Hand-over note after the visit to the toy buyer

The customer is a toy brand that sells only through its web shop. It wants a tracked coding robot for children from eight. The child enters a list of moves on the toy itself, without a phone (a phone may be added), and the robot drives them. It should show moods, make sounds and notice an obstacle ahead. A later kit will rebuild its working units into an upright figure, so a child must be able to take these out whole and reconnect them without solder. The same goes for returns: the brand wants to swap a unit and not the toy.

- Volume: 100,000 a year. Middle price; cost matters, but a return costs the brand more than a few better parts.
- Size ready to run, leads included: at most 250 x 190 x 115 mm, for the brand's carton. Mass with cells: at most 750 g.
- Supply: 6 V from household AA cells (LR6, up to 14.5 x 50.5 mm).
- At least 0.2 m/s on a hard floor with fresh cells. It turns on the spot and gets over a 3 mm rug edge.
- Children will hold or twist a running track. Nothing may break or burn.
- It stands 100 N pressed anywhere on its top, and no wheel comes off under a 90 N pull.
- Couriers drop parcels and children drop toys: it must survive 0.8 m onto a hard floor.
- Cells reachable only with a tool, and the fastener must not get lost. A cell put in the wrong way round must do no harm.
- Indoor use, dust and crumbs. ISO 8124-1 and IEC 62115 apply.

The maker is a general toy factory with its own tool room, press shop, moulding hall, paint line and assembly benches. Suppliers nearby offer die casting, turned parts, springs, rubber, sheet metal, wire goods, circuit boards, motors and packaging.

## Design

**What the floor and the child ask**

I take 0.64 kg with cells, so 6.3 N on the floor. With 0.7 friction, one track can push 6.3 / 2 x 0.7 = 2.2 N before it skids. At the track's 30.5 mm mean radius that is 0.067 N m per drive. Turning on the spot needs a little less. With the weight on the four wheels, 0.7 x 6.3 N x 118 mm / 2, shared over tracks 141 mm apart, is 1.8 N a track, or 0.06 N m.

The hard cases come from hands. A 100 N press near a corner can land on a single wheel, and a twisted track drives the gears backwards.

**One motor a track, cells in front**

One motor with a steering clutch for each track would save a motor, but each clutch would need its own actuator. Two small motors steer by speed and direction alone.

The gearboxes sit round the rear axle and the battery box sits in front of them, reaching just past the front axle, 118 mm ahead of the rear one. Cells stacked two by two would narrow the box, but would add a 15 mm layer to its 30.3 mm height. The two gearboxes, 79 mm across their covers, set the width anyway, so the four cells lie in one layer. The head and the controller stand on a deck above. The keypad slopes 12 degrees toward the rear, to a child sitting behind the robot.

**Gears that survive a held track**

Each motor is a size 130, 6 V, 10,200 rpm free and 3.7 mN m stalled. It lies across the robot, so plain spur gears suffice; a motor along the robot would need a crown, bevel or worm pair. The ratio is 40/10 x 40/12 x 40/12 x 27/10 = 120, which gives 85 rpm and 0.27 m/s free.

Stalled, the motor offers 3.7 x 120 = 0.44 N m. If half is lost in gears and sagging cells, 0.22 remains, three times what skids a track. A hand can do worse. At 1 N m on the wheel, the last module 0.5 mesh sees 1,000 / 2.7 / 10 = 37 N on a 2.5 mm wide tooth, roughly 100 MPa by the Lewis formula, and acetal yields near 65.

So the output gear rides loose on its shaft and drives it through six face teeth with 45 degree flanks, pressed by a 10.5 N spring. With dry friction near 0.4 it slips at 10.5 N x 5.7 mm x tan 67° = 0.14 N m; I rate it 0.15. That tooth then sees 5.6 N, or 15 MPa.

**Wheels that carry a pressing hand**

Each wheel sits on a 10 mm acetal stub axle in a 23.1 mm long sleeve. With 100 N at the track's middle, 19.5 mm outside the sleeve, the hollow section just inside it sees 100 x 19.5 / 83 mm³ = 24 MPa. The 0.2 mm of bearing play lets the axle cock by 0.5 degrees.

The front sleeves belong to the side frames, and their inner ends rest in saddles of the battery box. The rear sleeves belong to the gear covers. Two M3 x 50 bolts under the axle draw both gearboxes into one beam, to keep the rear wheels from splaying.

A drum snaps onto each hub by four latches, struts that take a push inward. An outward pull goes through the feet of four arms behind the hub, 22.5 N an arm at 90 N, then through the hub's screw to the axle, whose flange stops against the sleeve.

**Tracks without a tensioner**

A sprung idler would add moving parts on both sides. Instead the TPE track is moulded in its running shape, 0.5 mm smaller in radius than the rims, and is stretched on. I estimate that the rims grip up to 4 N against the 2.2 N at skid; what is left once the stretched TPE has relaxed is to be tested. Eight blades on each drum catch the track's eighteen inner ribs if it does slip.

**Units a child can take out**

A one-piece tub would need slides for every side hole. Two side frames have all their screw wells and the front bearings in the direction in which the mould opens. Each has seven wells ending in 5.4 mm spigots, so battery box, gearboxes, head and controller are located before their screws go in.

Five plugs stand in a row at the controller's tail, and their leads loop freely behind the robot. That makes rebuilding easy, but the loops stand about 34 mm behind the cover and can be caught. Each unit but the controller therefore pinches its 1.3 mm wires in a 1 mm slot. Whether that holds a caught lead stays open; if not, the loops need a guard. The controller base already has a keeper for the sensor in the upright build.

A plain window for the plugs would leave the spaces between the sockets open to crumbs, and a 3.5 mm gap behind the board. So the controller's cover has a wall with a notch for each socket, a cheek at either end and a lip that ends 0.4 mm from the board's edge.

**Cells, and one the wrong way round**

The plus contacts lie 0.5 mm behind a guard wall with 6.4 mm slots. A cell's nub, 5.5 mm across at most, reaches through; the flat foot of a reversed cell does not, and the circuit stays open.

A resettable fuse holds 1.35 A. Two slipping clutches draw about 1.0 A and the boards up to 0.5 A more; that may last two seconds before the controller stops the motors. It lies between the fuse's hold and its 2.7 A trip, so a warm fuse has to be tested at it. A slide switch, reached through the door, cuts everything. The door has two hooks and an M3 screw, which goes into a brass insert and is kept captive by a washer. With the insert flush in its boss, the washer would hold only the last thread of the undone screw, and one turn more would free it. So the insert sits 2 mm deep, and 2 mm of the undone screw, three full threads, stays behind the washer. The screw is 10 mm long, to grip 5.8 mm of the insert.

**Keys, face and sensor**

Five caps rest on 1.6 N tact switches with 0.3 mm travel. The face is a board of LEDs, not modelled here, behind a smoked visor. A 27 mm speaker sounds down through the base. In front, a pulsed infrared emitter sits in a shroud that keeps its light from the receiver beside it; neither is in the model yet.

**Moulds at 100,000 a year**

This volume pays for a mould for every plastic piece. Housings, frames and wheels are ABS with walls near 1.7 mm and drafted faces. Visor and controller cover are smoked polycarbonate, so light shows through. Gears, shafts and stub axles are acetal, which runs well on steel pins and in ABS sleeves. Slides are kept to where they earn their place: drums, tracks, deck, battery box and the lugged or tongued pieces. Contacts are stamped from 0.3 mm nickel-plated steel; springs are coiled. Motors, switches, plugs, speaker, pins and screws are bought.

**Putting it together and repairing it**

Gearboxes, battery box, head and controller are finished on their own benches. The left frame lies down; gearboxes, battery box and the deck with head and controller go onto its spigots; the right frame closes the stack. Wheels, tracks, plugs, cells and door follow. To swap a unit, pull its plugs, take off tracks and wheels, then one frame, and undo the unit's screws in the other. Head and controller come away together with the deck, so for either of them all four deck screws there must be undone. The sensor comes out of the battery box once its lid is off, and parting the gearboxes takes a 2.5 mm hex key.

**Check against the brief**

- Size: met. About 220 x 169 x 101 mm with the lead loops, against 250 x 190 x 115.
- Mass: the budget is 592 g with cells; my estimate is about 640 g. Under 750 g, to be weighed.
- 6 V from AA cells: met, four in series. The largest, 14.5 x 50.5 mm, fits the 15 mm pitch and leaves its spring 5.4 mm.
- Speed: 0.27 m/s free; 0.2 m/s under load to be tested.
- Turning on the spot: met on torque, 0.06 N m needed against 0.1 rated.
- Rug edge: the lowest point, the battery box's front edge, is 7 - 32.5 x sin 5° = 4.2 mm up. Clearance met, grip to be tested.
- Held or twisted track: 15 MPa in the critical tooth. Clutch wear, slip torque and motor heat to be tested; the controller also stops a motor that takes over 0.35 A for two seconds.
- 100 N on top: axles see 24 MPa against acetal's 65; the notch where their socket ends is to be worked out. Wheels, sleeves, deck, shells, the 2 mm lugs of head and controller, and the tact switches under a pressed key to be tested. Only its switch stops a key; if that breaks, the key needs a stop under its flange.
- 90 N pull on a wheel: 22.5 N an arm if it pulls evenly; the nearest arm's share of a pull at the rim is to be worked out, and arms, hub screw and axle flange to be tested.
- 0.8 m drop: to be tested. I expect the lugs to be critical.
- Cells behind a tool: met. Screw captive: met by shape, as three full threads of the undone screw stay behind the washer; the washer's hold and the screw's grip are to be tested. Reversed cell: met by the guard.
- Units out whole, no solder: met, with a screwdriver and a hex key. Wear of the screw holes in ABS and the upright build are to be tested.
- Entering moves on the five keys, moods, obstacle sensing, sounds and both standards: to be tested.
- Dust and crumbs: the cover closes off the board round the sockets, with gaps of 0.6 mm at most, above them. What still gets in is to be tested.
- Cost: not costed; moulds, bought parts and bench time are to be added up before release.

Two trade-offs remain. There are no encoders, so moves are timed and drift as the cells run down: the buyer must say how much drift is allowed, or each drive needs an encoder. There are no seals, so fine dust can get in: if it jams gears or keys in the test, their seams need seals.

design.py (build123d, millimetres) builds the pieces and their assembly, and ends with product, the parts list, where each made piece names the folder of its shop programs. Part 1 of 3:

FILE: design.py
"""Tracked coding robot, built as a rover. It drives toward -x; its left side is -y."""

import functools
import math

from build123d import *


# Mouldings and screws
WALL, RIB, DRAFT, SEAT_DRAFT, PLAY, EDGE_R, ROOT_R, HEEL_R = 1.7, 1.2, 1.0, 0.6, 0.2, 0.8, 0.5, 2.5
SMALL_PILOT, SMALL_CLEAR, SMALL_WELL, SMALL_BOSS = 1.7, 2.5, 4.8, 4.6  # for 2.2 thread-forming screws
LARGE_PILOT, LARGE_CLEAR, LARGE_WELL, LARGE_BOSS = 2.3, 3.2, 6.2, 6.2  # for 2.9 thread-forming screws
NOSE_D, NOSE_L, NOSE_BOSS = 5.4, 1.2, 8.4  # each screw well of a side frame ends in a spigot that locates what it holds
M3, M3_CLEAR, NUT_AF, NUT_H = 3, 3.4, 5.5, 2.4  # ISO 7045 and 4762 screws, ISO 4032 nuts

# Wheels; depths count inward from the rim's face
AXLE_X, AXLE_Z, RIM_Y, WHEEL_TURN = 59, 33.5, 83, -5
RIM_R, DRUM_W, FLANGE_T, MOUTH_R, BARREL_R = 29.5, 25, 2.5, 26, 24.3
STEP_R, STEP_DEPTH, RING_R, RING_DEPTH = 22.5, 9.5, 19.2, 12
DRUM_TEETH, ARMS, ARM_ANGLE, LATCH_W, SLIT = 8, 4, 58, 6, 1
LATCH_CATCH, LATCH_TIP, LATCH_ROOT, LATCH_STEP = 0.45, 1.1, 1.3, 1.6  # a strut at 25 degrees
HUB_R, HUB_DEPTH, HUB_NOTCH, FOOT_DEPTH, HUB_SCREW_DEPTH = 16.5, 17.5, 1.2, 22.6, 23
AXLE_D, AXLE_FLATS, AXLE_FLANGE, AXLE_ROOT, AXLE_CORE_Y, HUB_BOSS = 10, 8, 13.6, 27.7, 49.5, 13.4
SHAFT_D, SHAFT_FLATS, SHAFT_GRIP, SLEEVE_D, SLEEVE_Y, JOURNAL_PLAY = 7, 4.75, 0.05, 14, 51, 0.2
AXLE_END, AXLE_FOOT, SLEEVE_FOOT = RIM_Y - HUB_SCREW_DEPTH - WALL, AXLE_ROOT - WALL, AXLE_ROOT + PLAY
LATCH_SEAT = -HUB_DEPTH - HUB_NOTCH - LATCH_STEP

# Tracks
TRACK_Y, TRACK_W, TRACK_T, TRACK_ARCH_R = RIM_Y - DRUM_W / 2, 28, 2, 420
TRACK_GRIP = 0.5  # its inside is this much smaller than the rims: 0.6 % of stretch pulls 1.7 N, and the rims drive it by friction up to 4 N
LUGS, LUG_PHASE, TRACK_RIBS, RIB_PHASE, TRACK_RIB = 11, 5, 18, -5, (3.6, 2.8, 17)
LUG_ROWS = [(12.5, 15.5, 0.5), (7, 13, 1.6), (0.3, 9.6, 2), (-0.3, 8.2, 2), (-7, 4.3, 1.6)]  # across, half length, height
LUG_NOTCH = [(13, 8.5), (7, 4.6), (1, 0.6)]

# Side frames and deck, in the rover's x and z
FRAME_Y, FRAME_INNER_Y, FRAME_TOP = 47, 40, 66
FRAME_OUTLINE = [(-67, FRAME_TOP), (-74, 59), (-74, 22), (-71, 19), (-41, 21), (-37, 36), (-30, 36), (-21, 42), (20, 42),
                 (28, 36), (35, 36), (46, 22), (66, 22), (72, 29), (72, 41), (66, 52), (57, 58), (53, FRAME_TOP)]
FRAME_FACET, FRAME_GROOVES = [(-36, FRAME_TOP, FRAME_Y), (-74, 45, FRAME_Y), (-67, FRAME_TOP, 43)], (-27, -1)
DECK_TOP, DECK_FRONT, DECK_REAR, DECK_Y, DECK_RIB_Y = 67, -56, 54, FRAME_INNER_Y - PLAY, 21.5
LUG_Z, LUG_Y, LUG_T, HEAD_LUG_X, CONTROLLER_LUG_X = 60.5, 35, 2, (-36, -16), (14, 42)
HEAD_LUG = [(-49.5, 73), (-47.5, DECK_TOP), (-44.5, DECK_TOP), (-41, 56), (-11.2, 56), (-11, DECK_TOP), (-8.7, DECK_TOP), (-10.5, 80)]
CONTROLLER_LUG = [(9, 84), (6, DECK_TOP), (8.8, DECK_TOP), (9, 56), (46.3, 56), (49, DECK_TOP), (52, DECK_TOP), (54.2, 75)]

# Gearboxes: origin on the axle, z outward from the rover's middle
MODULE_TILT = 5
CASE_REAR = 14
CASE_OUTLINE = [(-59.5, -11.5), (-14, -11.5), (-8, -14), (CASE_REAR, -14), (CASE_REAR, 21.5), (-59.5, 21.5)]
CASE_EARS, EAR_D = [(-56, -9.3), (-23, 20), (10.2, 12.3)], 8.6
TIE_EARS, TIE_EAR_D, TIE_SEAT, TIE_L = [(-12, -13.4), (11.8, -11.8)], 10.2, 23.5, 50  # two bolts under the axle draw both gearboxes into one beam
CASE_PEGS, PEG_D, PEG_L = [(-31, -4), (2, 15.5)], 3, 2.5
CASE_FLOOR, CASE_SEAM, COVER_FACE, BAND_FACE, PAD_FACE = 13, 22, 36.5, 37.7, 39.5
COVER_BAND = [(-52.5, -10.5), (-45, -2), (-45, 7), (-43, 9.5), (-43, 19.5), (-58, 19.5), (-58, 7.5), (-53, 2), (-53, -3), (-58, -6.5)]
COVER_SCOOP, SCOOP_FACE = [(-62, 10.5), (-53.8, 1.6), (-53.8, -2.5), (-62, -6)], 33
COVER_PAD = [(-36.5, -1.5), (-25, -9.5), (5, -9.5), (10, -4.5), (10, 5), (1, 14), (-36.5, 14)]
CASE_MOUNT, CASE_MOUNT_Y, CASE_MOUNT_FOOT, CASE_WIRE_W = (-19, 7.5), 41.5, 29.5, 11
FINE, COARSE, PRESSURE_ANGLE, SHIFT, BACKLASH, ZIGZAG = 0.5, 0.8, 20, 0.3, 0.14, 35
MOTOR_TEETH, WHEEL_TEETH, PINION_TEETH, LAST_TEETH, OUTPUT_TEETH = 10, 40, 12, 10, 27  # 120 to 1
WHEEL_T, PINION_L, LAST_L, OUTPUT_T, MOTOR_PINION_L = 2.5, 4.5, 6.5, 5, 4
GEAR_Z, OUTPUT_Z, PIN_D, PIN_L, PIN_PLAY, PIN_FLOAT = (30, 26.2, 22.4), 16.4, 2, 16, 0.12, 0.3
CLUTCH_R, CLUTCH_Z, CLUTCH_T, CLUTCH_TEETH, CLUTCH_TOOTH = 7.2, 18.9, 2, 6, 0.9  # dry 45 degree flanks, slips at 0.15 N m
SPRING_D, SPRING_WIRE, SPRING_COILS, SPRING_FREE, SPRING_FITTED = 10.2, 0.8, 3, 14.3, 8  # 10.5 N
SPIGOT_D, SPIGOT_L, CAP_D, CAP_FOOT, CAP_SEAT, STUB_END, STUB_FLATS = 8.2, 2.2, 11, 3.4, 6, 7.4, 5
STUB_D, COLLAR_D, SHAFT_END, SHAFT_CORE_Y = 6, 8, 35, 21
MOTOR_D, MOTOR_FLATS, MOTOR_L, MOTOR_FACE, MOTOR_SHAFT_D, MOTOR_SHAFT_L = 20, 15, 25, 27.7, 2, 6.5  # size 130 can

# Battery box: origin in the middle of its bottom
BOX_AT, BOX_L, BOX_W, BOX_H, BOX_FLOOR, BOX_SEAM = (-39, 0, 7), 66, 78, 30.3, 18.4, 5
BOX_SCREW_X, BOX_SCREW_Z, LID_SCREW_X = (-25.7, -5), 20.2, (-26, 26)
CELL_D, CELL_L, CELL_PITCH, CELL_Z, CELL_FIRST_Y = 14.3, 50.3, 15, 9.3, -16  # IEC LR6 (AA)
CELL_Y = [CELL_FIRST_Y + k * CELL_PITCH for k in range(4)]
DOOR_SCREW, DOOR_HOOK_X, DOOR_HOOK_W, SWITCH_AT, SWITCH_Z = (-14, -31), (-16, 16), 8, (10, -30.5), 5.1
SWITCH_BODY, SWITCH_EAR, SWITCH_HOLES, SWITCH_LEVER, SWITCH_TRAVEL, SWITCH_PITCH, SWITCH_LUG = (12.7, 6.6, 6.4), 0.5, 19, 3.8, 2.2, 4.7, 4
FUSE_BODY, FUSE_PITCH, FUSE_LEAD, FUSE_WIRE, KEEP_WASHER = (12, 8.9, 3), 5.1, 7, 0.5, (5.5, 0.5)
DOOR_WELL, DOOR_SCREW_L, INSERT_D, INSERT_L, INSERT_SINK = 2.6, 10, 4, 6, 2  # M3 screw in a brass insert, sunk so that the undone screw stays in its washer
BATTERY_LEAD = (-33, 25.5)  # y and z of its way out
STRIP_T, CONTACT_W, CONTACT_H, CONTACT_SEAT, TAIL_W, TAIL_L, TAIL_HOLE, BARB = 0.3, 13.6, 13, 2.8, 3, 6, 0.7, 0.15
DIMPLE_D, DIMPLE_H, PLUS_RECESS, PLUS_SLOT, MINUS_SLOT, CELL_NUB = 2, 0.9, 0.5, 6.4, 9, 1.2  # an LR6's nub is 1 high or more, and 5.5 across at most
COIL_D, COIL_WIRE, COIL_TURNS, COIL_FREE, COIL_FITTED = 5, 0.5, 4, 9.2, 5.6  # 4.4 N on the shortest cell, 6.6 N on the longest

# Sensor: z forward from its seam, x up
SENSOR_AT, SENSOR_W, SENSOR_H, SENSOR_FRONT, SENSOR_BACK, SENSOR_WALL = (-45.5, 0, 26), 31, 17, 5, 5.5, 1.4
PORT_X, PORT_Y, PORT_D, PORT_L, SENSOR_TONGUE = -2.5, 8, 7.5, 2, (15, 3.2)
SENSOR_SCREWS, SENSOR_BOARD, SENSOR_BOARD_Z, SENSOR_SEAT = [(2.8, -10.4), (2.8, 10.4)], (13.9, 27.9, 1), -2, 1.1
SENSOR_BROW, SENSOR_NAPE, SENSOR_STEP = (3.5, 1.8), (3, 2), -3
SENSOR_PAD_X, SENSOR_PAD_PITCH, SHROUD_D, SHROUD_BORE = 4, 1.6, 6.8, 4.6

# Head: origin on the face board between the eyes; side outlines in the rover's x and z
HEAD_AT, HEAD_TILT = (-43, 0, 85.2), 12
HEAD_CROWN, HEAD_SHOULDER_R = ((-101, 58.5), (-17, 95), 184), 8
HEAD_PLAN, HEAD_FOOT = [(-70, 28.6), (40, 45.7)], -22
HEAD_NOSE, HEAD_NOSE_NOTCH = -63.3, [(-59.7, 13), (-63.3, 20)]
HEAD_HEM = [(-104, 51), (-96, 57), (-88.5, 61.3), (-79, 65), (-68, 67), (-56, 68.6), (-25, 70.6), (-7, 71)]
HEAD_TAIL = [(-5.3, 73.5), (-8, 82), (-22.5, 103)]
VISOR_CROWN, VISOR_HORN = ((-92, 65.8), (-27.5, 99.6), 228), [(-18.3, 97.5), (-11.4, 87.5)]
VISOR_PLAN, VISOR_NOTCH, VISOR_WALL = [(-52, 20.8), (33, 35.3)], [(33, 30), (19.7, 7)], 1.5
RECESS_FLOOR, BACK_TOP, BACK_FRONT, BACK_REAR, FACE_BOSS_Z = -2.2, -12.7, -44, 32, -8
BACK_RIB_X, BACK_RIB_Y = (-33, 17), (9, 20)
BACK_TABS = [([(-89, 66), (-85.5, 56), (-81.5, 55.5), (-80, 66)], 23), ([(-74, 68), (-65.5, 63), (-52, 72)], 28.5)]  # side outline, y
LEAD_WINDOW, LEAD_NOTCH, LEAD_LIP = (6.5, 16.5), 6, 2.2  # the window passes the lead's plug
VISOR_POSTS = [(-38, 15, BACK_TOP + WALL), (21.5, 26.5, RECESS_FLOOR)]  # x, y, foot
FACE_BOARD, FACE_BOARD_T, FACE_SCREWS, FACE_PEG, FACE_LEAD_X = [(-23.5, 22), (15.5, 28.5)], 1.2, [(11.5, -24), (11.5, 24)], -11, 12
EYE_X, EYE_Y, MOUTH_X, MOUTH_Y = (0, -2.8, -5.6), (7, 11, 15, 19), (-15.4, -18.2, -21), 4.7

# Controller: origin on the main board under the middle key of the base row
CONTROLLER_AT, CONTROLLER_TILT = (17.5, 0, 86), 12
CROWN_R, CROWN_X, CROWN_Z, SHOULDER_R, CONTROLLER_Y, CONTROLLER_DRAFT, WAIST_Z = 225, 12, 12.3, 13, 47, 4, -14
COVER_HEM, COVER_FRONT, COVER_TAIL = 67.4, [(2, 67.4), (-11.5, 100.5)], [(84.5, 67.4), (71, 83.3)]
COVER_NOTCH, COVER_CORNER, PORT_WINDOW = [(-19.6, 14), (-35.5, 33)], (4, 36), (53.2, 63.5, 36.3)
SILL_NOTCH, SOCKET_ROOM = (-12, 6), 0.6
REAR_WALL_TOP, REAR_WALL_FOOT = 5, -10  # the wall under the plugs stands behind the base, and ends in the cover's skin and at its hem
KEY_PITCH, KEY_STEP, KEY_D, MENU_D, KEY_TOP, KEY_FLANGE_Z, KEY_TRAVEL = 14, 12, 8.4, 6.4, 14, 7.4, 0.3
ARROW_KEYS, MENU_KEY = [(0, -KEY_PITCH), (0, 0), (0, KEY_PITCH), (2 * KEY_STEP, 0)], (KEY_STEP, 0)
KEY_SIZES = [*((at, KEY_D) for at in ARROW_KEYS), (MENU_KEY, MENU_D)]
KEYPAD_CORNERS, KEYPAD_R, PLINTH_R, PLINTH_H = [(-2.5, -19), (31.5, 0), (-2.5, 19)], 10, 4.7, 1.4
BEZEL_SCREWS, CONTROLLER_SCREWS = [(12, -11), (12, 11)], [(-11, -32), (-11, 32), (38, -29.5), (38, 29.5)]
MAIN_BOARD, MAIN_BOARD_T, BASE_FLOOR, BASE_REAR = (-15, 55.5, 38), 1.6, -4.3, 59
TACT_W, TACT_BODY, TACT_H, SPEAKER_D, SPEAKER_H, SPEAKER_X, SPEAKER_Z = 6, 3.5, 5, 27, 4.5, 2, -9
SPEAKER_TABS, SPEAKER_SOCKET, SPEAKER_WIRE_D = [(-2.5, -10), (2.5, -10)], (14, -31), 0.9
KEEPER_W, KEEPER_L, KEEPER_TOP, BASE_PROUD = 22, 5.5, 7, -0.5
BEZEL_TOP, BEZEL_T, KEY_FLANGE, KEY_FLOAT = WALL + PLAY, 1.4, 1.1, 0.4
PLUG_PITCH, SOCKET_L, SOCKET_H, PLUG_OUT, SOCKET_PIN = 2.5, 7, 6.1, 3, 9.2  # JST XH, side entry
PLUGS = {"battery": (28.6, 3, (0, 2)), "right motor": (18.5, 2, (0, 1)), "left motor": (7, 3, (0, 1)),
         "face": (-8, 5, (0, 1, 2, 3)), "sensor": (-25, 4, (0, 1, 2, 3))}  # y, ways, ways that have a core
WIRE_D, WIRE_GRIP = 1.3, 1  # each module pinches its lead in a slot of this width
LOOPS = {"battery": [(88, 28, 74), (96, 25, 66), (95, 20, 56), (86, 17, 54), (75, 16, 60)],
         "right motor": [(92, 17, 75), (104, 13, 66), (108, 7, 53), (103, 3, 38), (93, 2, 29), (84, 2, 33), (79, 2, 43)],
         "left motor": [(88, 6, 74), (98, 0, 64), (102, -6, 53), (98, -7, 43), (89, -5, 39), (80, -3, 43.5)],
         "face": [(86, -8, 74), (91, -7, 68), (87, -5, 62), (77, -3, 62)],
         "sensor": [(88, -25, 72), (98, -26, 61), (105, -27, 48), (112, -26, 40), (118, -23, 44), (114, -20, 51), (102, -18, 55), (88, -17, 59)]}
RUNS = {"battery": [(55, 15, 61), (20, 11, 60), (3, 8, 58), (-4, 4, 49), (-3.5, -4, 33), (-3, -14, 23), (-3, -23, 22), (-3, -29, 27), (-4, -32, 33)],
        "face": [(66, 0, 65.5), (56, 0, 68.3), (36, 0, 68.2), (14, 0, 68.5), (4, 0, 72), (-0.5, 0, 76.5), (-3.5, 0, 79.6)],
        "sensor": [(70, -14, 61), (30, -9, 60.5), (-30, -3, 58), (-68, 0, 56), (-81, 0, 52), (-86.5, 0, 45)]}

# Where the modules sit
SIDE = Rot(90, 0, 0)
GEARBOX = Pos(AXLE_X, 0, AXLE_Z) * SIDE * Rot(0, 0, MODULE_TILT)
BOX = Pos(BOX_AT) * Rot(0, -MODULE_TILT, 0)
SENSOR = BOX * Pos(SENSOR_AT) * Rot(0, -90, 0)
HEAD = Pos(HEAD_AT) * Rot(0, -HEAD_TILT, 0)
CONTROLLER = Pos(CONTROLLER_AT) * Rot(0, CONTROLLER_TILT, 0)
HEAD_SIDE, CONTROLLER_SIDE = Plane(HEAD.inverse() * SIDE), Plane(CONTROLLER.inverse() * SIDE)
CUT, KEEP, FAR = Mode.SUBTRACT, Mode.INTERSECT, 150
ON_FLOOR = (Align.CENTER, Align.CENTER, Align.MIN)


def slope(angle):
    return math.tan(math.radians(angle))


def polar(r, angle, centre=(0, 0)):
    return centre[0] + r * math.cos(math.radians(angle)), centre[1] + r * math.sin(math.radians(angle))


def placed(place, *point):
    return (place * Pos(*point)).position


def both_sides(half):
    """A plan that is symmetric about y = 0, from its half on +y."""
    return [*half, *((x, -y) for x, y in reversed(half))]


def inset(points, by):
    """The polygon with every side moved inward."""
    corners = [Vector(p) for p in points]
    turn = math.copysign(1, sum(a.cross(b).Z for a, b in zip(corners, corners[1:] + corners[:1])))
    inward = [Vector(0, 0, turn).cross(b - a).normalized() for a, b in zip(corners, corners[1:] + corners[:1])]
    moved = [c + (m + n) * (by / (1 + m.dot(n))) for c, m, n in zip(corners, inward[-1:] + inward, inward)]
    return [(p.X, p.Y) for p in (moved if turn > 0 else moved[::-1])]


def outline(points, radius=0, by=0):
    with BuildSketch() as sketch:
        Polygon(*inset(points, by), align=None)
        if radius:
            fillet(sketch.vertices(), radius)
    return sketch.sketch


def rectangle(length, width, radius=0, at=(0, 0)):
    return outline([(at[0] + i * length / 2, at[1] + j * width / 2) for i, j in ((-1, -1), (1, -1), (1, 1), (-1, 1))], radius)


def hexagon(flats):
    return outline([polar(flats / math.sqrt(3), 60 * k) for k in range(6)])


def prism(sketch, z0, z1, draft=DRAFT, mode=Mode.ADD):
    """Extrudes the sketch from z0, where it has its size, to z1; it narrows by the draft, or widens if that is negative."""
    way = Vector(0, 0, z1 - z0)
    solid = Solid.extrude(sketch.face().moved(Pos(0, 0, z0)), way)
    if draft:
        sides = [f for f in solid.faces() if abs(f.normal_at().Z) < 0.5]
        solid = solid.draft(sides, Plane((0, 0, z0), z_dir=way), draft)
    add(solid, mode=mode)


def post(d, z0, z1, draft=DRAFT, mode=Mode.ADD):
    """A round boss or hole, d across at z0, that narrows by the draft toward z1."""
    height = abs(z1 - z0)
    radii = [d / 2, d / 2 - height * slope(draft)][:: 1 if z1 > z0 else -1]
    with Locations((0, 0, min(z0, z1))):
        if draft:
            Cone(*radii, height, align=ON_FLOOR, mode=mode)
        else:
            Cylinder(d / 2, height, align=ON_FLOOR, mode=mode)


def pilot(d, z0, z1, draft=SEAT_DRAFT):
    """A cored hole, d across halfway down, with a lead-in at z0."""
    mouth = d + abs(z1 - z0) * slope(draft)
    post(mouth, z0, z1, draft, CUT)
    post(mouth + 0.6, z0, z0 + math.copysign(0.4, z1 - z0), 45, CUT)


def nose_seat(z0, way):
    """The seat for the spigot of a side frame's screw well, sunk from z0 that way."""
    pilot(NOSE_D + PLAY, z0, z0 + way * (NOSE_L + PLAY))


def across(sketch, plane, half=FAR, mode=Mode.ADD):
    """Extrudes a side outline to both sides of its plane."""
    add(Solid.extrude(sketch.face().moved(plane.offset(-half).location), plane.z_dir * 2 * half), mode=mode)


def spun(points, angle=360, mode=Mode.ADD):
    """Revolves a section of (r, z) about z; a sector lies evenly about +x."""
    section = outline(points).face().moved(Rot(0, 0, -angle / 2 * (angle < 360)) * Plane.XZ.location)
    add(Solid.revolve(section, angle, Axis.Z), mode=mode)


def arc_centre(a, b, radius):
    """The centre of the crown that runs from a to b."""
    a, b = Vector(a), Vector(b)
    return (a + b) / 2 + (b - a).normalized().cross(Vector(0, 0, 1)) * math.sqrt(radius**2 - (b - a).length ** 2 / 4)


def under_arc(centre, radius, x0, x1, floor):
    """The side outline below a crown."""
    top = [(x, centre[1] + math.sqrt(radius**2 - (x - centre[0]) ** 2)) for x in (x0, (x0 + x1) / 2, x1)]
    with BuildSketch() as sketch:
        with BuildLine():
            ThreePointArc(*top)
            Polyline(top[2], (x1, floor), (x0, floor), top[0])
        make_face()
    return sketch.sketch


def mirrored(part):
    with BuildPart() as other:
        add(part.mirror(Plane.XY))
    return other.part


def hanging_plates(side, y, side_plane, level):
    """Two drafted plates of that side outline, whose outer faces stand at y on that level."""
    top, bottom = level + 40, level - 20
    with BuildPart() as plates:
        with Locations((0, y - LUG_T / 2), (0, LUG_T / 2 - y)):
            prism(rectangle(FAR, LUG_T - 0.06 + 2 * (top - level) * slope(SEAT_DRAFT)), top, bottom, SEAT_DRAFT)
        across(side, side_plane, mode=KEEP)
    return plates.part


def lugs(points, xs, side_plane):
    """The two plates with eyes by which a module hangs between deck and side frames; their shoulders rest on the deck."""
    eyes = [placed(side_plane.location, x, LUG_Z, 0) for x in xs]
    with BuildSketch() as side:
        add(outline(points))
        fillet(side.vertices().group_by(Axis.Y)[0], 2)
    with BuildPart() as plates:
        add(hanging_plates(side.sketch, LUG_Y, side_plane, sum(e.Z for e in eyes) / len(eyes)))
        with Locations(*[Pos(e) * SIDE for e in eyes]):
            post(NOSE_D + PLAY, -FAR, FAR, 0, CUT)
    return plates.part


# ---- Wheels and tracks


def axle_d(y):
    """The stub axles taper outward by their draft."""
    return AXLE_D - 2 * (y - SLEEVE_Y) * slope(SEAT_DRAFT)


def flatted(d, flats):
    with BuildSketch() as sketch:
        Circle(d / 2)
        Rectangle(flats, 2 * d, mode=KEEP)
    return sketch.sketch


def axle_bore():
    """The bearing of a stub axle, with its lead-in."""
    post(axle_d(SLEEVE_FOOT) + JOURNAL_PLAY, SLEEVE_FOOT, SLEEVE_Y, SEAT_DRAFT, CUT)
    post(axle_d(SLEEVE_FOOT) + JOURNAL_PLAY + 0.6, SLEEVE_FOOT, SLEEVE_FOOT + 0.4, 45, CUT)


def flatted_socket(d, flats, z0, z1, lead_in):
    """It takes a shaft with two flats."""
    prism(flatted(d, flats), z0, z1, SEAT_DRAFT, CUT)
    prism(flatted(d + 0.6, flats + 2 * lead_in - 0.1), z0, z0 + lead_in, 45, CUT)


def arm_sector():
    """The room of one arm of the drum, slotted for its latch."""
    waist = -RING_DEPTH - WALL
    with BuildPart() as sector:
        prism(outline([(0, 0), polar(RIM_R, -ARM_ANGLE / 2), polar(RIM_R, ARM_ANGLE / 2)]), waist, -DRUM_W, SEAT_DRAFT)
        prism(rectangle(2 * RIM_R, LATCH_W + 2 * SLIT, at=(HUB_R, 0)), waist, -DRUM_W, -SEAT_DRAFT, CUT)
    return sector.part


def latch_strip(mode):
    prism(rectangle(HUB_R, LATCH_W, at=(HUB_R, 0)), -RING_DEPTH - WALL, -DRUM_W, SEAT_DRAFT, mode)


def make_drum():
    back, waist, seat = -DRUM_W, -RING_DEPTH - WALL, HUB_R + 0.15
    with BuildPart() as drum:
        spun([(MOUTH_R + 0.3, 0), (RIM_R - 0.5, 0), (RIM_R, -0.5), (RIM_R, -FLANGE_T), (MOUTH_R + 0.8, -FLANGE_T - 0.1), (BARREL_R, -STEP_DEPTH),
              (BARREL_R, waist), (MOUTH_R + 0.9, back + FLANGE_T + 0.1), (RIM_R, back + FLANGE_T), (RIM_R, back + 0.4), (RIM_R - 0.4, back),
              (MOUTH_R, back), (BARREL_R - WALL, waist), (RING_R, waist), (RING_R + 0.1, -RING_DEPTH), (RING_R + WALL, -RING_DEPTH),
              (RING_R + WALL + 0.2, -STEP_DEPTH), (STEP_R, -STEP_DEPTH), (MOUTH_R - 0.2, -0.4)])
        with BuildPart(mode=Mode.PRIVATE) as tooth:
            prism(outline([(BARREL_R - 1, -1.2), (RIM_R - 0.5, -0.8), (RIM_R - 0.5, 0.8), (BARREL_R - 1, 1.2)]), -1, back + 1, 0)
            spun([(MOUTH_R + 0.5, -1), (RIM_R, -1), (RIM_R, back + 1), (MOUTH_R + 0.7, back + 1), (BARREL_R - 0.8, waist), (BARREL_R - 0.8, -STEP_DEPTH)], 30, KEEP)
        with BuildPart(mode=Mode.PRIVATE) as arm:
            foot, knee = -FOOT_DEPTH, -HUB_DEPTH - HUB_NOTCH
            spun([(RING_R, waist), (seat + 0.1, knee), (seat, foot), (HUB_R - 2, foot), (HUB_R - 2, foot - WALL), (seat + WALL - 0.2, foot - WALL),
                  (seat + WALL, knee), (RING_R + WALL, waist)], 90)
            add(arm_sector(), mode=KEEP)
        with BuildPart(mode=Mode.PRIVATE) as latch:
            tip, end = HUB_R - LATCH_CATCH, LATCH_SEAT + 0.05
            spun([(RING_R, waist), (tip, end), (tip + LATCH_TIP, end), (RING_R + LATCH_ROOT, waist)], ARM_ANGLE)
            latch_strip(KEEP)
        with BuildPart(mode=Mode.PRIVATE) as groove:
            across(outline([(RIM_R + 1, 1), (RIM_R + 1, -0.35), (MOUTH_R + 0.25, -0.35), (STEP_R + 0.6, 0.6 - STEP_DEPTH), (STEP_R - 1, 0.6 - STEP_DEPTH), (STEP_R - 1, 1)]), Plane.XZ, SLIT / 2)
        with PolarLocations(0, DRUM_TEETH):
            add(tooth.part)
        with PolarLocations(0, ARMS):
            add(arm.part)
            add(latch.part)
            add(groove.part, mode=CUT)
    return drum.part


def make_hub():
    face, hem, socket, end = -HUB_DEPTH, -DRUM_W, AXLE_END - RIM_Y, SLEEVE_Y + PLAY - RIM_Y
    notch, step_r = rectangle(7, LATCH_W + 2 * SLIT, at=(HUB_R, 0)), HUB_R - LATCH_CATCH - 0.1
    with BuildPart() as step:  # its wall keeps the tip of a latch from skating inward
        prism(rectangle(7, LATCH_W + SLIT, at=(HUB_R, 0)), face - HUB_NOTCH, LATCH_SEAT, 3)
        post(2 * step_r, LATCH_SEAT, face, SEAT_DRAFT, CUT)
    with BuildPart() as hub:
        post(2 * HUB_R + 0.1, hem, face, SEAT_DRAFT)
        fillet(hub.edges().group_by(Axis.Z)[-1], 0.4)
        with BuildPart(mode=CUT):
            post(2 * (HUB_R - WALL), hem, face - WALL, SEAT_DRAFT)
            fillet(edges().group_by(Axis.Z)[-1], ROOT_R)
            with PolarLocations(0, ARMS):
                prism(rectangle(10, LATCH_W + 2 * SLIT + 2 * WALL, at=(HUB_R, 0)), face, face - HUB_NOTCH - WALL, DRAFT, CUT)
            with PolarLocations(0, 2, start_angle=45, angular_range=180):
                prism(rectangle(2 * HUB_R, RIB), face, hem + 1, SEAT_DRAFT, CUT)
            post(HUB_BOSS, face, hem, SEAT_DRAFT, CUT)
        post(HUB_BOSS, face - WALL / 2, end, SEAT_DRAFT)
        with PolarLocations(0, ARMS):
            prism(notch, face, face - HUB_NOTCH, 3, CUT)
            add(step.part, mode=CUT)
            spun([(HUB_R - 2.2, -FOOT_DEPTH), (HUB_R + 1, -FOOT_DEPTH), (HUB_R + 1, hem), (HUB_R - 2.2, hem)], ARM_ANGLE + 0.6, CUT)
        post(LARGE_WELL + 0.5, face, -HUB_SCREW_DEPTH, DRAFT, CUT)
        post(LARGE_CLEAR, face, socket, 0, CUT)
        flatted_socket(AXLE_D + 0.1, AXLE_FLATS + 0.1, end, socket, (AXLE_D - AXLE_FLATS) / 2)
    return hub.part


def make_stub_axle():
    """It carries a wheel in a long sleeve, and its flange takes the outward thrust; at the rear an output shaft turns it."""
    start, flat, out = SLEEVE_Y + PLAY, AXLE_FLATS / 2, AXLE_D / 2 + 1
    with BuildPart() as axle:
        post(AXLE_FLANGE, AXLE_ROOT, AXLE_FOOT)
        post(axle_d(AXLE_ROOT), AXLE_ROOT, AXLE_END, SEAT_DRAFT)
        chamfer(axle.edges().group_by(Axis.Z)[-1], 0.5)
        run_out = [(out, start - 1), (flat, start + out - flat - 1), (flat - (AXLE_END - start) * slope(SEAT_DRAFT), AXLE_END + 1), (out, AXLE_END + 1)]
        for way in (1, -1):  # two flats, which run out at 45 degrees
            across(outline([(way * x, z) for x, z in run_out]), Plane.XZ, mode=CUT)
        pilot(LARGE_PILOT, AXLE_END, AXLE_CORE_Y)
        flatted_socket(SHAFT_D - SHAFT_GRIP, SHAFT_FLATS - SHAFT_GRIP, AXLE_FOOT, AXLE_CORE_Y, 0.4)  # the 7 mm shaft with two flats is pressed in up to its collar
    return axle.part


ARCH = math.asin(AXLE_X / (TRACK_ARCH_R - RIM_R))
ARCH_DROP = (TRACK_ARCH_R - RIM_R) * math.cos(ARCH)
HALF_TRACK = [(TRACK_ARCH_R + TRACK_T / 2) * ARCH, (RIM_R + TRACK_T / 2) * (math.pi - ARCH), AXLE_X]
TRACK_L = 2 * sum(HALF_TRACK)


def on_track(s, height):
    """The point at that height over the rims, s along the track from the middle of the upper run."""
    s = (s + TRACK_L / 2) % TRACK_L - TRACK_L / 2
    way, s, (upper, bend, _) = math.copysign(1, s), abs(s), HALF_TRACK
    if s < upper:
        x, y = polar(TRACK_ARCH_R + height, 90 - math.degrees(ARCH * s / upper), (0, -ARCH_DROP))
    elif s < upper + bend:
        x, y = polar(RIM_R + height, 90 - math.degrees(ARCH + (math.pi - ARCH) * (s - upper) / bend), (AXLE_X, 0))
    else:
        x, y = TRACK_L / 2 - s, -RIM_R - height
    return way * x, y


def track_loop(height):
    upper, bend, _ = HALF_TRACK
    with BuildSketch() as sketch:
        with BuildLine():
            for s0, s1 in ((-upper - bend, -upper), (-upper, upper), (upper, upper + bend)):
                ThreePointArc(*(on_track(s, height) for s in (s0, (s0 + s1) / 2, s1)))
            Line(on_track(upper + bend, height), on_track(-upper - bend, height))
        make_face()
    return sketch.sketch


def track_patch(s, rows, low):
    """A lug that follows the track, through rows of (across, half length, height)."""
    wires = []
    for z, half, height in rows:
        top, bottom = ([Vector(*on_track(s + half * k / 4, h), z) for k in range(-4, 5)] for h in (TRACK_T + height, low))
        wires.append(Wire([Edge.make_spline(top, parameters=list(range(9))), Edge.make_line(top[-1], bottom[-1]),
                           Edge.make_spline(bottom[::-1], parameters=list(range(9))), Edge.make_line(bottom[0], top[0])]))
    return Solid.make_loft(wires, ruled=True)


def make_track():
    """Its mould has the running shape, where a belt maker's is round"""
    rib_w, rib_h, rib_l = TRACK_RIB
    with BuildPart() as track:
        extrude(track_loop(TRACK_T), TRACK_W / 2, both=True)
        fillet(track.edges().filter_by(Axis.Z, reverse=True), TRACK_T / 2)
        extrude(track_loop(-TRACK_GRIP), TRACK_W, both=True, mode=CUT)
        chevrons = []
        for k in range(2 * LUGS):
            s, way = LUG_PHASE + k * TRACK_L / (2 * LUGS), (-1) ** k
            with BuildPart(mode=Mode.PRIVATE) as chevron:
                add(track_patch(s, [(way * z, half, height) for z, half, height in LUG_ROWS], TRACK_T / 2))
                add(track_patch(s, [(way * z, half, 3) for z, half in LUG_NOTCH], 0), mode=CUT)
            chevrons.append(chevron.part)
        add(chevrons)
        with BuildPart(mode=Mode.PRIVATE) as rib:
            prism(rectangle(rib_l + 0.6, rib_w + 0.6, rib_w / 2), -TRACK_T / 2, rib_h, 15)
        places = []
        for k in range(TRACK_RIBS):
            s = TRACK_L / 2 + RIB_PHASE / 2 + k * TRACK_L / TRACK_RIBS
            places.append(Plane(on_track(s, 0), x_dir=(0, 0, 1), z_dir=Vector(on_track(s, 0)) - Vector(on_track(s, 1))).location)
        with Locations(*places):
            add(rib.part)
    return track.part


# ---- Chassis

BOX_SCREWS = [(p.X, p.Z) for p in (placed(BOX, x, 0, BOX_SCREW_Z) for x in BOX_SCREW_X)]
LUG_SCREWS = [(x, LUG_Z) for x in (*HEAD_LUG_X, *CONTROLLER_LUG_X)]
CASE_SCREW = (placed(GEARBOX, *CASE_MOUNT).X, placed(GEARBOX, *CASE_MOUNT).Z)
BOX_SIDE = BOX_W / 2 - (BOX_H - BOX_SCREW_Z - LARGE_BOSS / 2) * slope(SEAT_DRAFT)
FRAME_WELLS = [(BOX_SCREWS, BOX_SIDE, NOSE_L), (LUG_SCREWS, LUG_Y, LUG_T + NOSE_L), ([CASE_SCREW], CASE_MOUNT_Y, NOSE_L)]  # places, end, spigot
IDLER_STAYS = [*BOX_SCREWS, (-AXLE_X - 14, AXLE_Z + 8), (-AXLE_X, FRAME_TOP - 1), LUG_SCREWS[0]]  # ends of the ribs that spread the idler's moment


def frame_body(wall):
    """The side frame's outside, or its room."""
    a, b, c = (Vector(p) for p in FRAME_FACET)
    facet = Plane(a, z_dir=(b - a).cross(c - a) * -1)
    with BuildPart() as body:
        prism(outline(FRAME_OUTLINE, 0 if wall else 1.5, wall), FRAME_INNER_Y - wall, FRAME_Y - wall)
        split(bisect_by=facet.offset(-wall), keep=Keep.BOTTOM)
        if wall == WALL:
            fillet(body.edges().filter_by(lambda e: e.bounding_box().min.Z > FRAME_INNER_Y), ROOT_R)
    return body.part


@functools.cache
def make_left_frame():
    with BuildPart() as frame:
        add(frame_body(0))
        fillet(frame.faces().sort_by(Axis.Z)[-1].edges().sort_by(Axis.Y)[-1], EDGE_R)
        add(frame_body(WALL), mode=CUT)
        for end in IDLER_STAYS:
            reach = Vector(end) - Vector(-AXLE_X, AXLE_Z)
            with BuildPart():
                with Locations(Plane((-AXLE_X, AXLE_Z), x_dir=reach, z_dir=(0, 0, 1))):
                    prism(rectangle(reach.length, RIB, at=(reach.length / 2, 0)), FRAME_Y - 1, FRAME_INNER_Y + 0.5, SEAT_DRAFT)
                add(frame_body(WALL / 2), mode=KEEP)
        with Locations(CASE_SCREW):  # room for the gearbox's boss
            post(NOSE_BOSS + PLAY, CASE_MOUNT_Y, FRAME_INNER_Y, -DRAFT, CUT)
        for places, end, spigot in FRAME_WELLS:
            with Locations(*places):
                post(LARGE_WELL + 2 * RIB + 0.2, FRAME_Y - 1, end)
                post(NOSE_D, end, end - spigot + 0.3, SEAT_DRAFT)
                post(NOSE_D - 0.1, end - spigot + 0.3, end - spigot, 30)
                post(LARGE_WELL, end + WALL, FRAME_Y + 1, -DRAFT, CUT)
                post(LARGE_CLEAR + 0.1, end - spigot, end + WALL, SEAT_DRAFT, CUT)
        with Locations((-AXLE_X, AXLE_Z)):  # bearing of the stub axle; its inner end lies in the battery box
            post(SLEEVE_D, FRAME_Y - 1, SLEEVE_Y)
            post(SLEEVE_D + 0.2, FRAME_Y - 1, SLEEVE_FOOT, SEAT_DRAFT)
            axle_bore()
        with Locations((AXLE_X, AXLE_Z)):  # seat of the gearbox's sleeve
            post(SLEEVE_D + 2 * RIB + 0.6, FRAME_Y - 1, FRAME_INNER_Y + 2)
            post(SLEEVE_D + PLAY, FRAME_INNER_Y, FRAME_Y, SEAT_DRAFT, CUT)
            post(SLEEVE_D + 0.8, FRAME_INNER_Y + 2, FRAME_INNER_Y + 2.4, 45, CUT)
        for x in FRAME_GROOVES:
            prism(rectangle(SLIT, 20, at=(x, 44)), FRAME_Y, FRAME_Y - 0.3, 20, CUT)
    return frame.part


def make_right_frame():
    return mirrored(make_left_frame())


def make_deck():
    under, eye, end = -WALL, LUG_Z - DECK_TOP, LUG_Y - LUG_T
    plan = both_sides([(DECK_FRONT, DECK_Y - 7), (DECK_FRONT + 4, DECK_Y), (DECK_REAR, DECK_Y)])
    with BuildPart() as deck:
        prism(outline(plan, 3), under, 0, 3)
        for way in (1, -1):  # ribs, bosses and slots
            prism(rectangle(DECK_REAR - DECK_FRONT - 6, WALL - 0.2, at=((DECK_REAR + DECK_FRONT) / 2, way * DECK_RIB_Y)), under, eye + 1, SEAT_DRAFT)
            for x, _ in LUG_SCREWS:
                for width, start in ((LARGE_BOSS, DECK_RIB_Y - 0.3), (NOSE_BOSS, end - NOSE_L - RIB - PLAY)):
                    foot, side = eye - width / 2, width / 2 + 1
                    with BuildPart():
                        prism(rectangle(width + 0.1, 14, at=(x, way * (start + 7))), under, foot - 0.1, SEAT_DRAFT)
                        across(outline([(x - side, 0), (x - side, foot + 2.6), (x - side + 2.6, foot), (x + side - 2.6, foot), (x + side, foot + 2.6), (x + side, 0)]), Plane.XZ, end, KEEP)
                prism(rectangle(LARGE_BOSS - 3, end - DECK_RIB_Y - 3.5, at=(x, way * (end + DECK_RIB_Y - 1.5) / 2)), 0, eye + 2.8, DRAFT, CUT)
                with Locations(Pos(x, 0, eye) * Rot(-90 * way, 0, 0)):
                    nose_seat(end, -1)
                    pilot(LARGE_PILOT, end - NOSE_L - PLAY, DECK_RIB_Y + 0.8)
            for lug in (HEAD_LUG, CONTROLLER_LUG):
                (x0, _), (x1, _) = lug[2], lug[5]
                prism(rectangle(x1 - x0 + PLAY, LUG_T + 0.6, at=((x0 + x1) / 2, way * (LUG_Y - LUG_T / 2 + 0.1))), under, 0, -3, CUT)
    return deck.part


# ---- Gearboxes

MESHES = [(MOTOR_TEETH, WHEEL_TEETH, FINE), (PINION_TEETH, WHEEL_TEETH, FINE), (PINION_TEETH, WHEEL_TEETH, FINE), (LAST_TEETH, OUTPUT_TEETH, COARSE)]
MESH_WAYS = [0, -ZIGZAG, ZIGZAG, -ZIGZAG]
OUTPUT_TURN, CAP_TOP = WHEEL_TURN - MODULE_TILT, OUTPUT_Z - SPRING_FITTED


def gear_train():
    """Axis and angle of the motor, the three compound gears and the output, with each pair in mesh."""
    train = [((0, 0), OUTPUT_TURN)]
    for (small, large, module), way in zip(MESHES[::-1], MESH_WAYS[::-1]):
        centre, turn = train[0]
        train.insert(0, (polar(module * (small + large) / 2, way + 180, centre), way - (180 - large * (way + 180 - turn)) / small))
    return train


TRAIN = gear_train()
MOTOR_AT, PINS = TRAIN[0][0], [centre for centre, _ in TRAIN[1:4]]
GEAR_FOOT = [z - length for z, length in zip(GEAR_Z, (PINION_L, PINION_L, LAST_L))]
PIN_Z = [(foot + z + WHEEL_T - PIN_L) / 2 for foot, z in zip(GEAR_FOOT, GEAR_Z)]


def teeth(count, module, shift):
    """An involute outline with a tooth on +x."""
    pitch, angle = module * count / 2, math.radians(PRESSURE_ANGLE)
    base, tip, root = pitch * math.cos(angle), pitch + module * (1 + shift), pitch - module * (1.25 - shift)
    involute = lambda a: math.tan(a) - a
    half = lambda r: math.degrees((math.pi / 2 + 2 * shift * math.tan(angle) - BACKLASH / 2) / count + involute(angle) - involute(math.acos(min(base / r, 1))))
    start = max(base, root)
    radii, step, edges = (start, (start + tip) / 2, tip), 360 / count, []
    for k in range(count):
        rise, fall = ([polar(r, k * step + way * half(r)) for r in radii] for way in (-1, 1))
        foot, next_foot = polar(root, k * step + half(start)), polar(root, (k + 1) * step - half(start))
        edges += [Edge.make_three_point_arc(*rise), Edge.make_line(rise[2], fall[2]), Edge.make_three_point_arc(*fall[::-1]), Edge.make_line(foot, next_foot)]
        if base > root:
            edges += [Edge.make_line(fall[0], foot), Edge.make_line(next_foot, polar(start, (k + 1) * step - half(start)))]
    return Face(Wire(edges))


def make_motor_pinion():
    with BuildPart() as pinion:
        prism(teeth(MOTOR_TEETH, FINE, SHIFT), 0, MOTOR_PINION_L, 0)
        pilot(MOTOR_SHAFT_D - 0.02, 0, MOTOR_PINION_L, 0)
    return pinion.part


def compound_gear(count, module, length):
    with BuildPart() as gear:
        prism(teeth(WHEEL_TEETH, FINE, -SHIFT), 0, WHEEL_T, 0)
        prism(teeth(count, module, SHIFT), 0, -length, 0)
        spun([(4, WHEEL_T), (4.3, WHEEL_T - 0.9), (7.5, WHEEL_T - 0.9), (7.8, WHEEL_T)], mode=CUT)
        pilot(PIN_D + PIN_PLAY, -length, WHEEL_T, 0)
    return gear.part


def make_fine_gear():
    return compound_gear(PINION_TEETH, FINE, PINION_L)


def make_coarse_gear():
    return compound_gear(LAST_TEETH, COARSE, LAST_L)


def clutch_teeth(more, mode):
    """The ring of face teeth by which the output gear turns its shaft."""
    top, tip = CLUTCH_TOOTH + 0.4 + more, CLUTCH_TOOTH + more
    with BuildPart(mode=Mode.PRIVATE) as tooth:
        across(outline([(-top, 0), (tip - top, -tip), (top - tip, -tip), (top, 0)]), Plane.YZ.offset(CLUTCH_R - 1.5), 1.3 + 4 * more)
    with Locations((0, 0, CLUTCH_Z)), PolarLocations(0, CLUTCH_TEETH):
        add(tooth.part, mode=mode)


def make_output_gear():
    """It rides loose on the shaft; under overload its notches climb the shaft's teeth against the spring."""
    with BuildPart() as gear:
        prism(teeth(OUTPUT_TEETH, COARSE, -SHIFT), OUTPUT_Z, OUTPUT_Z + OUTPUT_T, 0)
        post(2 * (CLUTCH_R + PLAY), CLUTCH_Z, OUTPUT_Z + OUTPUT_T, -DRAFT, CUT)
        clutch_teeth(0.05, CUT)
        post(SPIGOT_D, OUTPUT_Z, OUTPUT_Z - SPIGOT_L)
        pilot(STUB_D + 0.15, CLUTCH_Z, OUTPUT_Z - SPIGOT_L, 0)
    return gear.part


def make_output_shaft():
    with BuildPart() as shaft:
        post(2 * CLUTCH_R, CLUTCH_Z, CLUTCH_Z + CLUTCH_T)
        clutch_teeth(0, Mode.ADD)
        post(COLLAR_D, CLUTCH_Z + CLUTCH_T, AXLE_FOOT, SEAT_DRAFT)
        prism(flatted(SHAFT_D, SHAFT_FLATS), AXLE_FOOT, SHAFT_END, SEAT_DRAFT)
        chamfer(shaft.edges().group_by(Axis.Z)[-1], 0.3)
        post(STUB_D + 0.04, CLUTCH_Z, CAP_TOP + SPIGOT_L + PLAY, SEAT_DRAFT)
        prism(flatted(STUB_D - 0.15, STUB_FLATS), CAP_TOP + SPIGOT_L + PLAY, STUB_END, SEAT_DRAFT)
        pilot(LARGE_PILOT, STUB_END, SHAFT_CORE_Y)
        post(LARGE_PILOT + 0.2, SHAFT_END, SHAFT_CORE_Y, SEAT_DRAFT, CUT)
    return shaft.part


def make_clutch_cap():
    """Seat of the spring, and the shaft's inner journal."""
    with BuildPart() as cap:
        post(CAP_D, CAP_TOP, CAP_FOOT, SEAT_DRAFT)
        chamfer(cap.edges().group_by(Axis.Z)[0], 0.4)
        post(SPIGOT_D, CAP_TOP, CAP_TOP + SPIGOT_L)
        prism(flatted(STUB_D - 0.05, STUB_FLATS + 0.1), CAP_TOP + SPIGOT_L, STUB_END, SEAT_DRAFT, CUT)
        post(LARGE_WELL, CAP_FOOT, CAP_SEAT, DRAFT, CUT)
        post(LARGE_CLEAR, CAP_SEAT, STUB_END, 0, CUT)
    return cap.part


def coil(d, wire, length):
    with BuildPart() as spring:
        post(d, 0, length, 0)
        post(d - 2 * wire, 0, length, 0, CUT)
    return spring.part


def make_clutch_spring():
    return coil(SPRING_D, SPRING_WIRE, SPRING_FITTED)


def case_body(z0, z1, wall=0):
    """The outline of case and cover with its five ears, drafted from z0."""
    with BuildPart() as body:
        prism(outline(CASE_OUTLINE, 3 - wall, wall), z0, z1, SEAT_DRAFT)
        for ears, d in ((CASE_EARS, EAR_D), (TIE_EARS, TIE_EAR_D)):
            with Locations(*ears):
                post(d - 2 * wall, z0, z1, SEAT_DRAFT)
    return body.part


def case_room(z1):
    """The room for the gears, from the seam."""
    with BuildPart() as room:
        prism(outline(CASE_OUTLINE, 3 - WALL, WALL), CASE_SEAM, z1, SEAT_DRAFT)
        fillet(room.edges().group_by(Axis.Z)[0 if z1 < CASE_SEAM else -1], ROOT_R)
        for ears, d in ((CASE_EARS, EAR_D), (TIE_EARS, TIE_EAR_D)):
            with Locations(*ears):
                post(d - 1.2, CASE_SEAM, z1, -SEAT_DRAFT, CUT)
    return room.part


def motor_tab_slot():
    return rectangle(3, 7.4, at=(MOTOR_FLATS / 2 + 0.7, 0))

@functools.cache
def gear_case():
    """What both hands share; they stand foot to foot."""
    back, foot = MOTOR_FACE - MOTOR_L, 0
    can = lambda more: flatted(MOTOR_D + 2 * more, MOTOR_FLATS + 2 * more)
    with BuildPart() as case:
        add(case_body(CASE_SEAM, foot))
        add(case_room(CASE_FLOOR), mode=CUT)
        add(case_body(foot, CASE_FLOOR - WALL, WALL - 0.1), mode=CUT)
        with Locations(MOTOR_AT):  # pocket for a size 130 motor
            prism(can(WALL), CASE_FLOOR, foot + 1, SEAT_DRAFT)
            prism(can(WALL), CASE_FLOOR, CASE_SEAM - 2, SEAT_DRAFT)
            prism(can(0.05), back, CASE_SEAM, -SEAT_DRAFT, CUT)
            post(10.2, back, 0, 0, CUT)
            prism(motor_tab_slot(), foot, CASE_SEAM, -SEAT_DRAFT, CUT)
        for centre, top, end in zip(PINS, GEAR_FOOT, PIN_Z):
            with Locations(centre):
                post(PIN_D + 2.2, top - PLAY, CASE_FLOOR, -SEAT_DRAFT)
                pilot(PIN_D + 0.04, top - PLAY, end - PIN_FLOAT, 0)
                if end > CASE_FLOOR + WALL:
                    post(PIN_D + 0.2, CASE_FLOOR - WALL, end - RIB, DRAFT, CUT)
        post(CAP_D + 2 * WALL, CASE_FLOOR, CAP_FOOT - PLAY - WALL, SEAT_DRAFT)  # bearing of the clutch cap
        post(CAP_D + PLAY, CAP_TOP, CAP_FOOT - PLAY, SEAT_DRAFT, CUT)
        post(CAP_D + PLAY, CAP_TOP, CASE_FLOOR, -SEAT_DRAFT, CUT)
        post(CAP_D + 1.2, CASE_FLOOR, CASE_FLOOR - 0.5, 45, CUT)
        with Locations(*CASE_EARS):
            post(SMALL_BOSS - 0.4, CASE_SEAM, CASE_SEAM + 1, 5)
            pilot(SMALL_PILOT, CASE_SEAM + 1, CASE_FLOOR - WALL)
        with Locations(*TIE_EARS):
            post(TIE_EAR_D - 2 * WALL - 0.6, CASE_FLOOR - WALL, CASE_SEAM - WALL, SEAT_DRAFT, CUT)
            post(M3_CLEAR, CASE_FLOOR, CASE_SEAM, 0, CUT)
        prism(rectangle(6, WIRE_GRIP, at=(CASE_REAR, CASE_WIRE_W)), 3 * WIRE_D, 0, -SEAT_DRAFT, CUT)
    return case.part


def make_left_gear_case():
    with BuildPart() as case:
        add(gear_case())
        with Locations(*CASE_PEGS):
            post(PEG_D + 0.25, CASE_FLOOR - WALL, 0.4 - PEG_L, SEAT_DRAFT)
            post(PEG_D - 0.05, 0.4 - PEG_L, -PEG_L, 45)
    return case.part


def make_right_gear_case():
    with BuildPart() as case:
        add(gear_case())
        with Locations(*CASE_PEGS):  # sockets for the pegs of the left case
            post(PEG_D + 2 * RIB + 0.4, CASE_FLOOR - WALL, PLAY, SEAT_DRAFT)
            pilot(PEG_D + 0.05, PLAY, CASE_FLOOR - WALL)
    return mirrored(case.part)


@functools.cache
def make_left_gear_cover():
    ceiling, pad_ceiling = COVER_FACE - WALL + 0.1, PAD_FACE - WALL + 0.1
    with BuildPart() as cover:
        add(case_body(CASE_SEAM, COVER_FACE))
        prism(outline(COVER_BAND, 1), COVER_FACE, BAND_FACE, 15)
        with Locations(CASE_EARS[0]):
            post(EAR_D - 0.4, COVER_FACE, BAND_FACE, 5)
        prism(outline(COVER_PAD, 2), COVER_FACE, PAD_FACE, 10)
        add(case_room(ceiling), mode=CUT)
        with BuildPart():  # the scoop in the front edge
            prism(outline(COVER_SCOOP, 0, -WALL + 0.3), COVER_FACE - 1, SCOOP_FACE - WALL, 3)
            add(case_body(CASE_SEAM, COVER_FACE, WALL / 2), mode=KEEP)
        prism(outline(COVER_SCOOP), SCOOP_FACE, COVER_FACE, -3, CUT)
        prism(outline(COVER_PAD, 0, WALL - 0.3), ceiling, pad_ceiling, 10, CUT)
        for centre, z, end in zip(PINS, GEAR_Z, PIN_Z):
            with Locations(centre):
                post(PIN_D + 2.2, z + WHEEL_T + PLAY, pad_ceiling, -SEAT_DRAFT)
                pilot(PIN_D + 0.04, z + WHEEL_T + PLAY, end + PIN_L + PIN_FLOAT, 0)
                if end + PIN_L < COVER_FACE:
                    post(PIN_D + 0.2, PAD_FACE, end + PIN_L + RIB, DRAFT, CUT)
        with Locations(MOTOR_AT):  # two ribs hold the motor down, and two hold it in mesh
            for way in (1, -1):
                prism(rectangle(6, RIB, at=(-1, way * 7)), MOTOR_FACE + PLAY, ceiling, -SEAT_DRAFT)
                rib = rectangle(5, RIB, at=(-MOTOR_FLATS / 2 - 2.58, way * 3.5))
                prism(rib, MOTOR_FACE - 3, ceiling, -SEAT_DRAFT)
                prism(rib, MOTOR_FACE - 3, MOTOR_FACE - 4, 22)
        post(SLEEVE_D + 0.1, pad_ceiling, SLEEVE_Y, SEAT_DRAFT)
        post(SLEEVE_D, pad_ceiling, SLEEVE_FOOT, SEAT_DRAFT)
        axle_bore()
        with Locations(CASE_MOUNT):
            post(NOSE_BOSS, PAD_FACE, CASE_MOUNT_Y)
            post(LARGE_BOSS, pad_ceiling, CASE_MOUNT_FOOT)
            nose_seat(CASE_MOUNT_Y, -1)
            pilot(LARGE_PILOT, CASE_MOUNT_Y - NOSE_L - PLAY, CASE_MOUNT_FOOT)
        with Locations(*TIE_EARS):  # a well for the bolt's head, or its nut
            prism(hexagon(NUT_AF + 0.3), TIE_SEAT, PAD_FACE, -SEAT_DRAFT, CUT)
            post(M3_CLEAR, CASE_SEAM, TIE_SEAT, 0, CUT)
        with Locations(*CASE_EARS):
            post(SMALL_WELL - 0.2, CASE_SEAM + 1 + WALL, PAD_FACE, -SEAT_DRAFT, CUT)
            post(SMALL_BOSS - 0.3, CASE_SEAM, CASE_SEAM + 1.05, 5, CUT)
            post(SMALL_CLEAR, CASE_SEAM, COVER_FACE, 0, CUT)
    return cover.part


def make_right_gear_cover():
    return mirrored(make_left_gear_cover())


def make_motor():
    with BuildPart() as motor:
        prism(flatted(MOTOR_D, MOTOR_FLATS), 0, -MOTOR_L, 0)
        post(6, 0, 1.6, 0)
        post(10, -MOTOR_L, -MOTOR_L - 2, 0)
        with Locations((MOTOR_FLATS / 2 + 0.75, -2.5, 3 - MOTOR_L), (MOTOR_FLATS / 2 + 0.75, 2.5, 3 - MOTOR_L)):
            Box(1.5, 1.6, 0.4)
        post(MOTOR_SHAFT_D + 0.04, 1.6, -MOTOR_L - 2, 0, CUT)
        post(13.4, -3, 6 - MOTOR_L, 0, CUT)
    return motor.part


def make_motor_rotor():
    with BuildPart() as rotor:
        post(MOTOR_SHAFT_D, -MOTOR_L - 2, MOTOR_SHAFT_L, 0)
        post(12.8, -3.1, 6.1 - MOTOR_L, 0)
    return rotor.part


# ---- Battery box and sensor

BAY_X, BAY_TOP = (CELL_L + DIMPLE_H + COIL_FITTED) / 2 + STRIP_T, BOX_FLOOR - WALL
PLUS_X, CONTACT_Z, TAIL_Z = BAY_X - STRIP_T - DIMPLE_H, BAY_TOP - CONTACT_H, BAY_TOP + TAIL_L - TAIL_W / 2
PLUS_ENDS, GUARD_X = [(-1) ** k for k in range(len(CELL_Y))], PLUS_X - PLUS_RECESS
LINK_CONTACTS = [(-1, (CELL_Y[0] + CELL_Y[1]) / 2), (1, (CELL_Y[1] + CELL_Y[2]) / 2), (-1, (CELL_Y[2] + CELL_Y[3]) / 2)]  # end, y
END_CONTACTS = [(1, CELL_Y[0]), (1, CELL_Y[3])]
LINK_DIMPLES, END_DIMPLES = (-CELL_PITCH / 2, CELL_PITCH / 2), (0,)
DOOR_L, DOOR_W, DOOR_SEAT = BOX_L - 2 * WALL - 1, BOX_W - 2 * WALL - 1, DOOR_WELL + WALL + KEEP_WASHER[1]
INSERT_SEAT = DOOR_SEAT + INSERT_SINK
BOX_AXLE = placed(BOX.inverse(), -AXLE_X, 0, AXLE_Z)
SENSOR_TONGUE_X, SENSOR_EYE = BOX_H - SENSOR_AT[2] - SENSOR_TONGUE[1] / 2, SENSOR_AT[0] - LID_SCREW_X[0]


def box_notches():
    """Cuts the ways of the sensor's tongue and of the battery lead into the rim, and the saddles of the idlers' sleeves."""
    tongue_w, tongue_t = SENSOR_TONGUE
    prism(rectangle(2 * WALL + 1, tongue_w + 2 * PLAY, at=(-BOX_L / 2, 0)), BOX_H - tongue_t, BOX_H, -3, CUT)
    prism(rectangle(2 * WALL + 1, 3 * WIRE_D, at=(BOX_L / 2, BATTERY_LEAD[0])), BATTERY_LEAD[1] - WIRE_GRIP / 2, BOX_H, -3, CUT)
    for y, half, d in ((BOX_W / 2, WALL + 1, SLEEVE_D + 0.3), (SLEEVE_FOOT + 2, RIB, SLEEVE_D + 0.05)):
        sides = [(BOX_AXLE.X + way * (d / 2 + rise * slope(3)), BOX_AXLE.Z + rise) for way, rise in ((-1, 0), (-1, 5), (1, 5), (1, 0))]
        with BuildSketch(mode=Mode.PRIVATE) as saddle:
            with BuildLine():
                Polyline(*sides)
                ThreePointArc(sides[-1], (BOX_AXLE.X, BOX_AXLE.Z - d / 2), sides[0])
            make_face()
        for way in (1, -1):
            across(saddle.sketch_local, Plane.XZ.offset(way * y), half, CUT)


def tail_slots(mode):
    for end, y in END_CONTACTS:
        prism(rectangle(1.2, TAIL_W + 1, at=(end * (BAY_X - STRIP_T / 2), y)), BOX_FLOOR, BAY_TOP, 3, mode)


def switch_opening(mode):
    prism(rectangle(2 * SWITCH_PITCH + 3, 5, 1, SWITCH_AT), BOX_FLOOR, BAY_TOP, 3, mode)


def hook_windows(mode):
    with Locations(*[Pos(x, 0, WALL + 1.1) * Rot(-90, 0, 0) for x in DOOR_HOOK_X]):
        prism(rectangle(DOOR_HOOK_W + 0.6, 2.2), BOX_W / 2 - WALL - 0.6, BOX_W / 2, -DRAFT, mode)
